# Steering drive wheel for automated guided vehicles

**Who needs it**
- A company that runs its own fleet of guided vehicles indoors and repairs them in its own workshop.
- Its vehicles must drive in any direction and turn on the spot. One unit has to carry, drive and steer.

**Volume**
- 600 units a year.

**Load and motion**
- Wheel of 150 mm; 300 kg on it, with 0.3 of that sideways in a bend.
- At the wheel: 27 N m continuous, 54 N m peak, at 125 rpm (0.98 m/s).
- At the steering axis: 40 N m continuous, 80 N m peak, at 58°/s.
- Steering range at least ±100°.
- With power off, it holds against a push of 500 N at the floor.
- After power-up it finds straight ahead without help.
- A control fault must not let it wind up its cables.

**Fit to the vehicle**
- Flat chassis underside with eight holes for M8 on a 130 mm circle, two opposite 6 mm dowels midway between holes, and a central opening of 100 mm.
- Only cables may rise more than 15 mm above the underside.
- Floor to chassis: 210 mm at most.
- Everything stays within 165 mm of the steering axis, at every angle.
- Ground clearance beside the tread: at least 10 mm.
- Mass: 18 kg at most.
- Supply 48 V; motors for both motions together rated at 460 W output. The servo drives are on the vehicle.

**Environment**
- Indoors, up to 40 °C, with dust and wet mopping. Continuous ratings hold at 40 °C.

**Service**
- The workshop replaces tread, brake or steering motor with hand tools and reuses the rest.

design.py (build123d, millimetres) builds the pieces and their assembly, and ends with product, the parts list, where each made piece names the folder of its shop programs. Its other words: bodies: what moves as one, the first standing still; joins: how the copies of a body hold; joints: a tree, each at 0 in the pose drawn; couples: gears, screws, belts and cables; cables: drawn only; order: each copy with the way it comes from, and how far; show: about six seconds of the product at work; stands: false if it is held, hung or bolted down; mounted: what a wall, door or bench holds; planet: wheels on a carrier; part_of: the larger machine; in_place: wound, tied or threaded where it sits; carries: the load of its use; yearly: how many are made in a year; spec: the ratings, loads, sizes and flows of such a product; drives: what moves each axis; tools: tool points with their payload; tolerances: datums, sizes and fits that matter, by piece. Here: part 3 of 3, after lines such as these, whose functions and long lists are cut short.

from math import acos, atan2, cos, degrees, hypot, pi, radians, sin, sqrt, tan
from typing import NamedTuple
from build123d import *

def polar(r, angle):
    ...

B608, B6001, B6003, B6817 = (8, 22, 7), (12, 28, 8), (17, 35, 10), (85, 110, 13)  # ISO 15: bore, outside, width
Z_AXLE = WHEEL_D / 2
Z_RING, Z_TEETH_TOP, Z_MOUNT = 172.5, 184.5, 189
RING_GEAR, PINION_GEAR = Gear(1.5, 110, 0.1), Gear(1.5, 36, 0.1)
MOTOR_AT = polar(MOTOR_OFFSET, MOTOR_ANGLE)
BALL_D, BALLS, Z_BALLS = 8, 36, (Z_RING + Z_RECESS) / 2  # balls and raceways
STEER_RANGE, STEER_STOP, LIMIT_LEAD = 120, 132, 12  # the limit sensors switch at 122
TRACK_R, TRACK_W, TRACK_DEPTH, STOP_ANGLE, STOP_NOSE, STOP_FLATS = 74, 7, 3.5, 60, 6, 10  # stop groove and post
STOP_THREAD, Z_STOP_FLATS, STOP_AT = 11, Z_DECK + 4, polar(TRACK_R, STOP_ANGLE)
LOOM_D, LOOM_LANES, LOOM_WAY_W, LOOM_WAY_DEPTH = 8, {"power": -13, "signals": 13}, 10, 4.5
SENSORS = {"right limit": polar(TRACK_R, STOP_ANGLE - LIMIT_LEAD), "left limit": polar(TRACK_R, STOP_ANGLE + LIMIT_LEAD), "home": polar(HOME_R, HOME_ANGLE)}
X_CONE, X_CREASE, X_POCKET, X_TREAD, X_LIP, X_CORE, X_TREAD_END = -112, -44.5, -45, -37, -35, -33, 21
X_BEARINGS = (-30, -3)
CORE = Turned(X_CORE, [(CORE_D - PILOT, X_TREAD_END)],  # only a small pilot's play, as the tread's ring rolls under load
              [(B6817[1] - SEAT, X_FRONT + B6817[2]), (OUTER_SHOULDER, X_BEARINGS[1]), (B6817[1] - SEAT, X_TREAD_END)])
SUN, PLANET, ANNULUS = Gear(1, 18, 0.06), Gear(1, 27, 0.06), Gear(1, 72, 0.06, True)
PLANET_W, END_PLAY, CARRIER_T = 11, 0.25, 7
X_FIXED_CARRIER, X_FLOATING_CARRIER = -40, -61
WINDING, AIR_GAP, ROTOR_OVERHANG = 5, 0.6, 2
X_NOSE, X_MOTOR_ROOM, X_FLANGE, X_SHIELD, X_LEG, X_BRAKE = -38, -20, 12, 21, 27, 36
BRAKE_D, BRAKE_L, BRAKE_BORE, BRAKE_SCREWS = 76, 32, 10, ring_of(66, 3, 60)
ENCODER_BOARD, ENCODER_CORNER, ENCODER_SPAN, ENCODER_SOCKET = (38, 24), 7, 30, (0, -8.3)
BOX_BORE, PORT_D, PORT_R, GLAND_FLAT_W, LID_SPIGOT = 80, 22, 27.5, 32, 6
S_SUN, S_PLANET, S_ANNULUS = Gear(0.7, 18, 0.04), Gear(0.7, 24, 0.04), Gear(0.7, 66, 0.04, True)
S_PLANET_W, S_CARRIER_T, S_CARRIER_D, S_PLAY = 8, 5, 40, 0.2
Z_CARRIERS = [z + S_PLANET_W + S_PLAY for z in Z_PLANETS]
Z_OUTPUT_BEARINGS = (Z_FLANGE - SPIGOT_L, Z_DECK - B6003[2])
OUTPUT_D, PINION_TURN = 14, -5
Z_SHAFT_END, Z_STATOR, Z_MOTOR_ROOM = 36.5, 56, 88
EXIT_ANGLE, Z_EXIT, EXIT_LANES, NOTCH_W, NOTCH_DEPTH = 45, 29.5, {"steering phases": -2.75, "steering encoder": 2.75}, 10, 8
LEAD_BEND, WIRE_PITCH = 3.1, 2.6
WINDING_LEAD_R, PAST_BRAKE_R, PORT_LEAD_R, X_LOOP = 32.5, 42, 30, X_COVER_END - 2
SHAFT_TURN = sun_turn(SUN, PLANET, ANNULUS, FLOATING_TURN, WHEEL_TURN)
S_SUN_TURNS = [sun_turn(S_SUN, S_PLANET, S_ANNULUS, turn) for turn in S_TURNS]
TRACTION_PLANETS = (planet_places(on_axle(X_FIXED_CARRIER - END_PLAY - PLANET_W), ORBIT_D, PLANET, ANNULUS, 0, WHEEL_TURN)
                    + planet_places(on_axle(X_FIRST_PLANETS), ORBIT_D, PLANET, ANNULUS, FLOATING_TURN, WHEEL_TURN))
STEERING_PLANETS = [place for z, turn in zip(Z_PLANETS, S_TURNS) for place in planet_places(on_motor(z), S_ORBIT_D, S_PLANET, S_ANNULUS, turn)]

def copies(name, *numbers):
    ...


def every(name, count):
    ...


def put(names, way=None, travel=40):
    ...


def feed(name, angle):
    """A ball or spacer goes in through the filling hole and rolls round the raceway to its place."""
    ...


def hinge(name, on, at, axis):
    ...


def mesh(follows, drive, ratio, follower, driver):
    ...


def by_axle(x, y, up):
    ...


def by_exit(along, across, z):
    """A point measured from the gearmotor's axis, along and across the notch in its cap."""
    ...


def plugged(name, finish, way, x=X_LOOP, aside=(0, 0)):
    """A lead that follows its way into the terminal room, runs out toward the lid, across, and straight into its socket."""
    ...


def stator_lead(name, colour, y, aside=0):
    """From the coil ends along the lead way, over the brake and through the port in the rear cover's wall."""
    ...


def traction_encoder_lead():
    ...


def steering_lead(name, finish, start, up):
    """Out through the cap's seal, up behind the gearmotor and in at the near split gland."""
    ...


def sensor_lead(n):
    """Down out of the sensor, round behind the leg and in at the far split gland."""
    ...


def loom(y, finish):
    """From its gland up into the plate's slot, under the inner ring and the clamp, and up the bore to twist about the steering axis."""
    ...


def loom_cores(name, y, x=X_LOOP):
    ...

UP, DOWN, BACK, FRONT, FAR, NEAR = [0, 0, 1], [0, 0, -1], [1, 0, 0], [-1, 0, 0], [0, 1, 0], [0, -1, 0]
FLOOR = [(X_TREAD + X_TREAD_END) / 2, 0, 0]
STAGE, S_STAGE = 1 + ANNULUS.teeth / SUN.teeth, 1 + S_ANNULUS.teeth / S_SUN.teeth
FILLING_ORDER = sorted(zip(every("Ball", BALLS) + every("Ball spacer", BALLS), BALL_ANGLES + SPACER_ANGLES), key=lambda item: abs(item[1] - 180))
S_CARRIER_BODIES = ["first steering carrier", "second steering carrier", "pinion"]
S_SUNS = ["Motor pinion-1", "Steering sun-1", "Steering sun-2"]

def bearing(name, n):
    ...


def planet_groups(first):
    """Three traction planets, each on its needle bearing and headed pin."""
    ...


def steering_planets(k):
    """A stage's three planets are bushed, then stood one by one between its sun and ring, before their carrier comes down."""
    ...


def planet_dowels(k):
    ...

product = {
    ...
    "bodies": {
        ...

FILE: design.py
        "steering frame": [
            "Bracket-1", "Inner ring-1", *every("Ball", BALLS), *every("Ball spacer", BALLS), "Filling plug-1", "Grease nipple-1", "Plug screw-1",
            *every("Ring screw", 4), *every("Ring dowel", 2), "Carrier plate-1", "Stop post-1", "Stop nut-1", *every("Proximity sensor", 3),
            *every("Sensor nut", 6), "Lead clamp-1", *every("Clamp screw", 2), *every("Gear dowel", 2),
            "Junction board-1", *every("Junction spacer", 4), *every("Junction screw", 4), *every("Spindle screw", 6), "Spindle-1", "Brake shield-1",
            *every("Shield screw", 3), "Traction stator-1", *every("Traction winding", 2), *every("Traction bearing outer", 2), "Traction wave washer-1",
            "Shaft seal-1", "Brake body-1", *every("Brake screw", 3), "Rear cover-1", *every("Cover screw", 3), *every("Encoder board", 2),
            *every("Encoder spacer", 4), *every("Encoder screw", 4), *every("Cable gland", 2), *every("Wheel bearing inner", 2), "Bearing spacer-1",
            "Fixed carrier-1", *every("Carrier screw", 3), "Carrier dowel-1", *every("Planet pin", 3), *every("Output bearing outer", 2), "Output flange-1",
            *every("Gearmotor screw", 4), *every("Tie screw", 4), "Upper ring housing-1", "Lower ring housing-1", "Thrust plate-1", "Motor housing-1", *every("Housing screw", 4),
            "Steering stator-1", *every("Steering winding", 2), *every("Steering bearing outer", 2), "Steering wave washer-1", "End shield-1", "End cap-1",
            *every("Cap screw", 4), "Lead seal-1", *every("Split gland", 2), "Terminal lid-1", "Lid O-ring-1", *every("Lid screw", 4)],
        "wheel": ["Wheel core-1", "Tread ring-1", "Tread-1", *every("Wheel bearing outer", 2), "Ring gear-1", *every("Wheel dowel", 2), "O-ring-1", "Cone-1", *every("Cone screw", 8)],
        "floating carrier": ["Floating carrier-1", "Second sun-1", "Sun bush-1", *copies("Planet pin", 4, 5, 6)],
        "traction rotor": ["Traction shaft-1", "Traction rotor-1", *every("Traction bearing inner", 2), "Input sun-1", "Sun key-1", "Sun circlip-1",
                           "Thrust washer-1", "Brake disc-1", "Brake key-1", "Brake circlip-1", "Magnet holder-1", "Encoder magnet-1"],
        **{f"traction planet {n}": [f"Traction planet-{n}", f"Needle bearing-{n}"] for n in range(1, 7)},
        "pinion": ["Output shaft-1", "Pinion-1", "Pinion key-1", "Output circlip-1", *every("Output bearing inner", 2), *every("Bearing shim", 2),
                   *copies("Planet dowel", 7, 8, 9)],
        "second steering carrier": ["Steering carrier-2", "Steering sun-2", *copies("Planet dowel", 4, 5, 6)],
        "first steering carrier": ["Steering carrier-1", "Steering sun-1", *every("Planet dowel", 3)],
        "steering rotor": ["Steering shaft-1", "Steering rotor-1", *every("Steering bearing inner", 2), "Motor pinion-1", "Motor key-1", "Magnet holder-2", "Encoder magnet-2"],
        **{f"steering planet {n}": [f"Steering planet-{n}", f"Planet bush-{n}"] for n in range(1, 10)},
    },
    # Glue on a round seat is anaerobic retaining compound. Every screw is set with medium threadlocker, and the gear rooms are greased.
    # The faces between spindle, shield, leg and rear cover and those of the gearmotor's stack are closed with flange sealant;
    # the motor housing has it only round its outer shoulder, so that it lets go of the thrust plate
    "joins": [
        *[[seal, "Outer ring-1", "snap"] for seal in every("Slewing seal", 2)],
        *[[dowel, "Bracket-1", "press"] for dowel in every("Ring dowel", 2)],
        *[[dowel, "Upper ring housing-1", "press"] for dowel in every("Gear dowel", 2)],
        ["Tread-1", "Tread ring-1", "overmould"],
        *[[ring, "Wheel core-1", "press"] for ring in every("Wheel bearing outer", 2)],
        *[[dowel, "Wheel core-1", "press"] for dowel in every("Wheel dowel", 2)],
        ["Carrier dowel-1", "Spindle-1", "press"], ["Shaft seal-1", "Spindle-1", "press"],
        ["Traction stator-1", "Spindle-1", "glue"], ["Traction rotor-1", "Traction shaft-1", "glue"], ["Magnet holder-1", "Traction shaft-1", "glue"],
        *[[f"Encoder magnet-{n}", f"Magnet holder-{n}", "glue"] for n in (1, 2)],
        *[[ring, "Traction shaft-1", "press"] for ring in every("Traction bearing inner", 2)],
        *[[f"Needle bearing-{n}", f"Traction planet-{n}", "press"] for n in range(1, 7)],
        *[[f"Planet pin-{n}", "Fixed carrier-1" if n < 4 else "Floating carrier-1", "press"] for n in range(1, 7)],
        ["Second sun-1", "Floating carrier-1", "press"], ["Sun bush-1", "Second sun-1", "press"],
        ["Sun circlip-1", "Traction shaft-1", "snap"], ["Brake circlip-1", "Traction shaft-1", "snap"], ["Output circlip-1", "Output shaft-1", "snap"],
        ["Pinion-1", "Output shaft-1", "press"], ["Input sun-1", "Traction shaft-1", "glue"],
        *[[f"Planet bush-{n}", f"Steering planet-{n}", "press"] for n in range(1, 10)],
        *[[ring, "Output flange-1", "glue"] for ring in every("Output bearing outer", 2)],
        *[[ring, "Output shaft-1", "press"] for ring in every("Output bearing inner", 2)],
        ["Pinion key-1", "Output shaft-1", "press"], ["Sun key-1", "Traction shaft-1", "press"], ["Brake key-1", "Traction shaft-1", "press"],
        ["Steering bearing outer-1", "Motor housing-1", "glue"], ["Traction bearing outer-1", "Spindle-1", "glue"],
        *[[f"Planet dowel-{n + 1}", ("Steering carrier-1", "Steering carrier-2", "Output shaft-1")[n // 3], "press"] for n in range(9)],
        *[[f"Steering sun-{n}", f"Steering carrier-{n}", "press"] for n in (1, 2)],
        ["Motor pinion-1", "Steering shaft-1", "glue"], ["Motor key-1", "Steering shaft-1", "press"], ["Thrust plate-1", "Lower ring housing-1", "glue"],
        ["Steering stator-1", "Motor housing-1", "glue"], ["Steering rotor-1", "Steering shaft-1", "glue"], ["Magnet holder-2", "Steering shaft-1", "glue"],
        *[[ring, "Steering shaft-1", "press"] for ring in every("Steering bearing inner", 2)],
    ],
    "joints": [
        {"name": "steer", "type": "hinge", "on": "mounting ring", "moves": "steering frame", "at": [0, 0, Z_BALLS], "axis": UP, "range": [-STEER_RANGE, STEER_RANGE]},
        hinge("wheel", "steering frame", ((X_TREAD + X_TREAD_END) / 2, 0, Z_AXLE), BACK),
        hinge("floating carrier", "steering frame", (X_FLOATING_CARRIER + CARRIER_T, 0, Z_AXLE), BACK),
        hinge("traction rotor", "steering frame", (0, 0, Z_AXLE), BACK),
        *[hinge(f"traction planet {n + 1}", "steering frame" if n < 3 else "floating carrier", (place * Pos(0, 0, PLANET_W / 2)).position, BACK)
          for n, place in enumerate(TRACTION_PLANETS)],
        hinge("pinion", "steering frame", (*MOTOR_AT, Z_OUTPUT_BEARINGS[1]), UP),
        *[hinge(body, "steering frame", (*MOTOR_AT, z + S_CARRIER_T / 2), UP) for body, z in zip(S_CARRIER_BODIES[:2], Z_CARRIERS)],
        hinge("steering rotor", "steering frame", (*MOTOR_AT, Z_STATOR), UP),
        *[hinge(f"steering planet {n + 1}", S_CARRIER_BODIES[n // 3], (place * Pos(0, 0, S_PLANET_W / 2)).position, UP) for n, place in enumerate(STEERING_PLANETS)],
    ],
    "couples": [
        mesh("pinion", "steer", RING_GEAR.teeth / PINION_GEAR.teeth, "Pinion-1", "Outer ring-1"),
        *[{**mesh(f"steering planet {n + 1}", S_CARRIER_BODIES[n // 3], -S_ANNULUS.teeth / S_PLANET.teeth, f"Steering planet-{n + 1}",
                  "Lower ring housing-1" if n < 3 else "Upper ring housing-1"), "planet": True} for n in range(9)],
        *[{**mesh(body, S_CARRIER_BODIES[k], S_STAGE, S_SUNS[k], f"Steering planet-{3 * k + 1}"), "planet": True}
          for k, body in enumerate(["steering rotor", *S_CARRIER_BODIES[:2]])],
        *[mesh(f"traction planet {n}", "wheel", ANNULUS.teeth / PLANET.teeth, f"Traction planet-{n}", "Ring gear-1") for n in (1, 2, 3)],
        mesh("floating carrier", "traction planet 1", -PLANET.teeth / SUN.teeth, "Second sun-1", "Traction planet-1"),
        *[{**mesh(f"traction planet {n}", "wheel", STAGE * ANNULUS.teeth / PLANET.teeth, f"Traction planet-{n}", "Ring gear-1"), "planet": True} for n in (4, 5, 6)],
        {**mesh("traction rotor", "floating carrier", 1 + STAGE, "Input sun-1", "Traction planet-4"), "planet": True},
    ],
    # Steering: 0.19 N m x 101.6 x 3.06 at 80% gives 47 N m. Traction: 1.27 N m x 24 at 92% gives 28 N m.
    "drives": [
        {"joint": "steer", "by": ["Steering stator-1", "Steering rotor-1"], "rated": 40, "peak": 80, "speed": 58},
        {"joint": "wheel", "by": ["Traction stator-1", "Traction rotor-1"], "rated": 27, "peak": 54, "speed": 750, "brake": True},
    ],
    # The two servo drives and the stop circuit are in the vehicle, which fuses each rail; the drives limit their currents.
    # A loom of two screened torsion cables plugs into the junction board; their bare ends are drawn out through the glands, slot and bore.
    # Above the bore they twist freely about the steering axis, and the vehicle clamps them 0.7 m on
    #   48 V from the traction drive, 10 A, 20 A peak: J1 to J3 (Mega-Fit, 23 A a contact), three 1.5 mm2 wires to the traction stator
    #   48 V from the steering drive, 2 A, 4 A peak: J10.1-3 to J4 (Micro-Fit, 8.5 A a contact), 3 x 0.34 mm2 to the steering stator
    #   24 V from the traction drive's brake output, 0.62 A: J10.4-5 to J5, 2 x 0.25 mm2 to the brake; neither pole touches another net
    #   5 V from the traction drive's encoder input, 0.13 A: J2 to J6, eight cores with its own 0 V and three RS-422 pairs
    #   5 V from the steering drive's encoder input, 0.13 A: J2 to J7, the same in a screen
    #   24 V from the vehicle's controller, 0.05 A: J2 to J8, one plug for the home and both limit sensors, which switch the steering drive's inputs
    #   1 mA from the traction drive's temperature input: J2 to J9, two cores to the Pt1000; the drive folds its current back from 110 C and trips at 120 C
    # The vehicle's stop button takes the power off both drives and the brake, whose springs then close it; a 33 V clamp on the board keeps that quick.
    # Every lead ends in a keyed, latched plug, and passes each hole on its way with the plug on; it is drawn bare as far as the socket's mouth
    "cables": [
        *[stator_lead("traction phases", colour, n * WIRE_PITCH, n * WIRE_PITCH) for n, colour in ((-1, "brown"), (0, "black"), (1, "blue"))],
        stator_lead("thermometer", "white", 2 * WIRE_PITCH),
        plugged("brake", "black rubber", [by_axle(X_BRAKE + BRAKE_L, -2.5 * WIRE_PITCH, PORT_R)]),
        traction_encoder_lead(),
        steering_lead("steering phases", "black rubber", [by_exit(16, EXIT_LANES["steering phases"], z) for z in (Z_STATOR - WINDING, Z_EXIT)], -2),
        steering_lead("steering encoder", "grey plastic", [by_exit(ENCODER_BOARD[1] / 2 - 1, EXIT_LANES["steering encoder"], Z_EXIT)], 2),
        *[sensor_lead(n) for n in range(len(SENSORS))],
        loom(LOOM_LANES["power"], "black rubber"), loom_cores("loom traction", LOOM_LANES["power"] + 1), loom_cores("loom steering", LOOM_LANES["power"] - 2),
        loom(LOOM_LANES["signals"], "grey plastic"), loom_cores("loom signals", LOOM_LANES["signals"], X_LOOP - 8),
    ],
    "tools": [{"on": "Outer ring-1", "at": [0, 0, Z_MOUNT], "payload_kg": 300}],
    "carries": [{"on": ["Tread-1"], "newtons": 3000, "way": UP}],
    "stands": False, "mounted": ["Outer ring-1"], "part_of": "automated guided vehicle",
    "spec": {"grams": 16700, "volts": 48, "watts": 460, "mates": [["Outer ring-1", "PCD 130"]],
             "loads": [{"on": "Tread-1", "newtons": 3130, "way": [-0.29, 0, 0.96], "at": FLOOR},  # payload and 0.3 of it sideways
                       {"on": "Tread-1", "newtons": 3090, "way": [0, 0.23, 0.97], "at": FLOOR},  # payload and peak pull
                       {"on": "Stop post-1", "newtons": 1080, "way": [*polar(1, STOP_ANGLE + 90), 0], "at": [*STOP_AT, Z_RING + 1.5]}]},  # peak steering torque
    # The wheel bearings' outer rings turn under the load, so their seats are 110 M7, which is JS7 on the size as drawn.
    "tolerances": {"Wheel core": {"features": [{"at": [CORE.inside[0][0] / 2, 0, x + B6817[2] / 2 - X_CORE], "size": "JS7"} for x in X_BEARINGS]}},
    "order": [
        put("Bracket-1"),
        {"group": "traction unit", "steps": [
            put("Spindle-1"), put("Carrier dowel-1", FRONT), put(["Traction stator-1", *every("Traction winding", 2)], BACK, 50),
            {"group": "traction rotor", "steps": [
                put("Traction shaft-1"), put("Traction rotor-1", BACK, 90), put(bearing("Traction", 1), FRONT, 60), put(bearing("Traction", 2), BACK, 60),
                put("Magnet holder-1", BACK, 10), put("Encoder magnet-1", BACK, 10)]},
            put("@traction rotor", BACK, 110), put("Traction wave washer-1", BACK, 50), put("Brake shield-1", BACK, 60), put(every("Shield screw", 3), BACK),
            put("Shaft seal-1", FRONT, 50),
            {"group": "wheel", "steps": [
                put("Wheel core-1"), put(every("Wheel dowel", 2), FRONT), put(bearing("Wheel", 1), FRONT),
                put("Bearing spacer-1", BACK, 50), put(bearing("Wheel", 2), BACK)]},
            put("@wheel", FRONT, 110),
            {"group": "fixed stage", "steps": [put("Fixed carrier-1"), *planet_groups(1)]},
            put("@fixed stage", FRONT, 60), put(every("Carrier screw", 3), FRONT), put("Ring gear-1", FRONT, 60),
            {"group": "floating stage", "steps": [put("Floating carrier-1"), put("Second sun-1", BACK, 20), put("Sun bush-1", FRONT, 25), *planet_groups(4)]},
            put("Thrust washer-1", FRONT, 50), put("Sun key-1", [0, -sin(radians(SHAFT_TURN)), cos(radians(SHAFT_TURN))], 5),
            put("@floating stage", FRONT, 50), put("Input sun-1", FRONT, 25), put("Sun circlip-1", FRONT, 10), put("O-ring-1", FRONT),
            {"group": "tread", "steps": [put("Tread ring-1"), {"put": ["Tread-1"], "in_place": "poured"}]}, put("@tread", FRONT, 110),
            put("Cone-1", FRONT, 50), put(every("Cone screw", 8), FRONT, 90),
            put("Brake key-1", [0, -sin(radians(SHAFT_TURN)), cos(radians(SHAFT_TURN))], 10)]},
        put("@traction unit", FRONT, 120), put(every("Spindle screw", 6), BACK, 50),
        put("Brake disc-1", BACK, 50), put("Brake circlip-1", BACK, 30), put("Brake body-1", BACK, 50), put(every("Brake screw", 3), BACK, 50),
        {"group": "rear cover", "steps": [
            put("Rear cover-1"), put(every("Encoder spacer", 2), FRONT), put("Encoder board-1", FRONT), put(every("Encoder screw", 2), FRONT),
            put(every("Cable gland", 2), UP, 15)]},
        put("@rear cover", BACK), put(every("Cover screw", 3), BACK, 90),
        put(every("Junction spacer", 4), BACK, 50), put("Junction board-1", BACK, 50), put(every("Junction screw", 4), BACK, 55),
        put(every("Ring dowel", 2), UP),
        {"group": "plate", "steps": [
            put("Carrier plate-1"), put("Stop post-1", UP), put("Stop nut-1", DOWN), put(every("Proximity sensor", 3), DOWN),
            put(every("Sensor nut", 3), DOWN), put(copies("Sensor nut", 4, 5, 6), UP)]},
        put("@plate", UP), put("Split gland-2", FAR, 15), put("Lead clamp-1", UP), put(every("Clamp screw", 2), UP),

        {"group": "slewing bearing", "steps": [
            put("Outer ring-1"), put("Slewing seal-1", DOWN), put("Slewing seal-2", UP), put("Inner ring-1", DOWN), *[feed(name, angle) for name, angle in FILLING_ORDER],
            {"put": ["Filling plug-1"], "path": [[-38, 0, 0], [0, 0, 30]]}, put("Plug screw-1", DOWN), put("Grease nipple-1", FRONT, 10)]},
        put("@slewing bearing", UP), put(every("Ring screw", 4), UP, 50),
        {"group": "gearmotor", "steps": [
            put("Motor housing-1"), put(["Steering stator-1", *every("Steering winding", 2)], DOWN, 60),
            {"group": "steering rotor", "steps": [
                put("Steering shaft-1"), put("Steering rotor-1", DOWN, 60), put(bearing("Steering", 1), UP), put(bearing("Steering", 2), DOWN),
                put("Magnet holder-2", DOWN, 10), put("Encoder magnet-2", DOWN, 10),
                put("Motor key-1", [*polar(1, S_SUN_TURNS[0]), 0], 5), put("Motor pinion-1", UP, 20)]},
            put("@steering rotor", DOWN, 90),
            {"group": "lower ring", "steps": [put("Lower ring housing-1"), put("Thrust plate-1", DOWN)]}, put("@lower ring", UP),
            put(every("Housing screw", 4), DOWN, 70), put("Steering wave washer-1", DOWN), put("End shield-1", DOWN),
            put(copies("Encoder spacer", 3, 4), DOWN), put("Encoder board-2", DOWN), put(copies("Encoder screw", 3, 4), DOWN),
            {"group": "end cap", "steps": [put("End cap-1"), put("Lead seal-1", UP, 15)]},
            put("@end cap", DOWN), put(every("Cap screw", 4), DOWN),
            *steering_planets(0),
            {"group": "first stage", "steps": [put("Steering carrier-1"), put("Steering sun-1", UP, 20), planet_dowels(0)]},
            put("@first stage", UP),
            {"group": "upper ring", "steps": [put("Upper ring housing-1"), put(every("Gear dowel", 2), UP, 10)]}, put("@upper ring", UP), *steering_planets(1),
            {"group": "second stage", "steps": [put("Steering carrier-2"), put("Steering sun-2", UP, 20), planet_dowels(1)]},
            put("@second stage", UP), *steering_planets(2),
            {"group": "output stage", "steps": [
                put("Output shaft-1"), planet_dowels(2), put(bearing("Output", 1), UP, 50), put("Bearing shim-1", UP), put("Bearing shim-2", UP),
                put("Output flange-1", UP, 50), put(bearing("Output", 2), UP), put("Output circlip-1", UP, 25)]},
            put("@output stage", UP), put(every("Tie screw", 4), UP, 70), put("Pinion key-1", [*polar(1, PINION_TURN), 0], 10)]},
        put("@gearmotor", DOWN), put(every("Gearmotor screw", 4), UP), put("Pinion-1", UP, 20),
        put("Split gland-1", NEAR, 15),
        {"group": "lid", "steps": [put("Terminal lid-1"), put("Lid O-ring-1", FRONT, 15)]}, put("@lid", BACK), put(every("Lid screw", 4), BACK),
    ],
    "show": [
        {"move": {"wheel": 360}, "seconds": 1.5},
        {"move": {"steer": 90, "wheel": 720}, "seconds": 1.6},
        {"move": {"steer": -90, "wheel": 1260}, "seconds": 3.2},
        {"move": {"steer": 0, "wheel": 1440}, "seconds": 1.6},
    ],
}
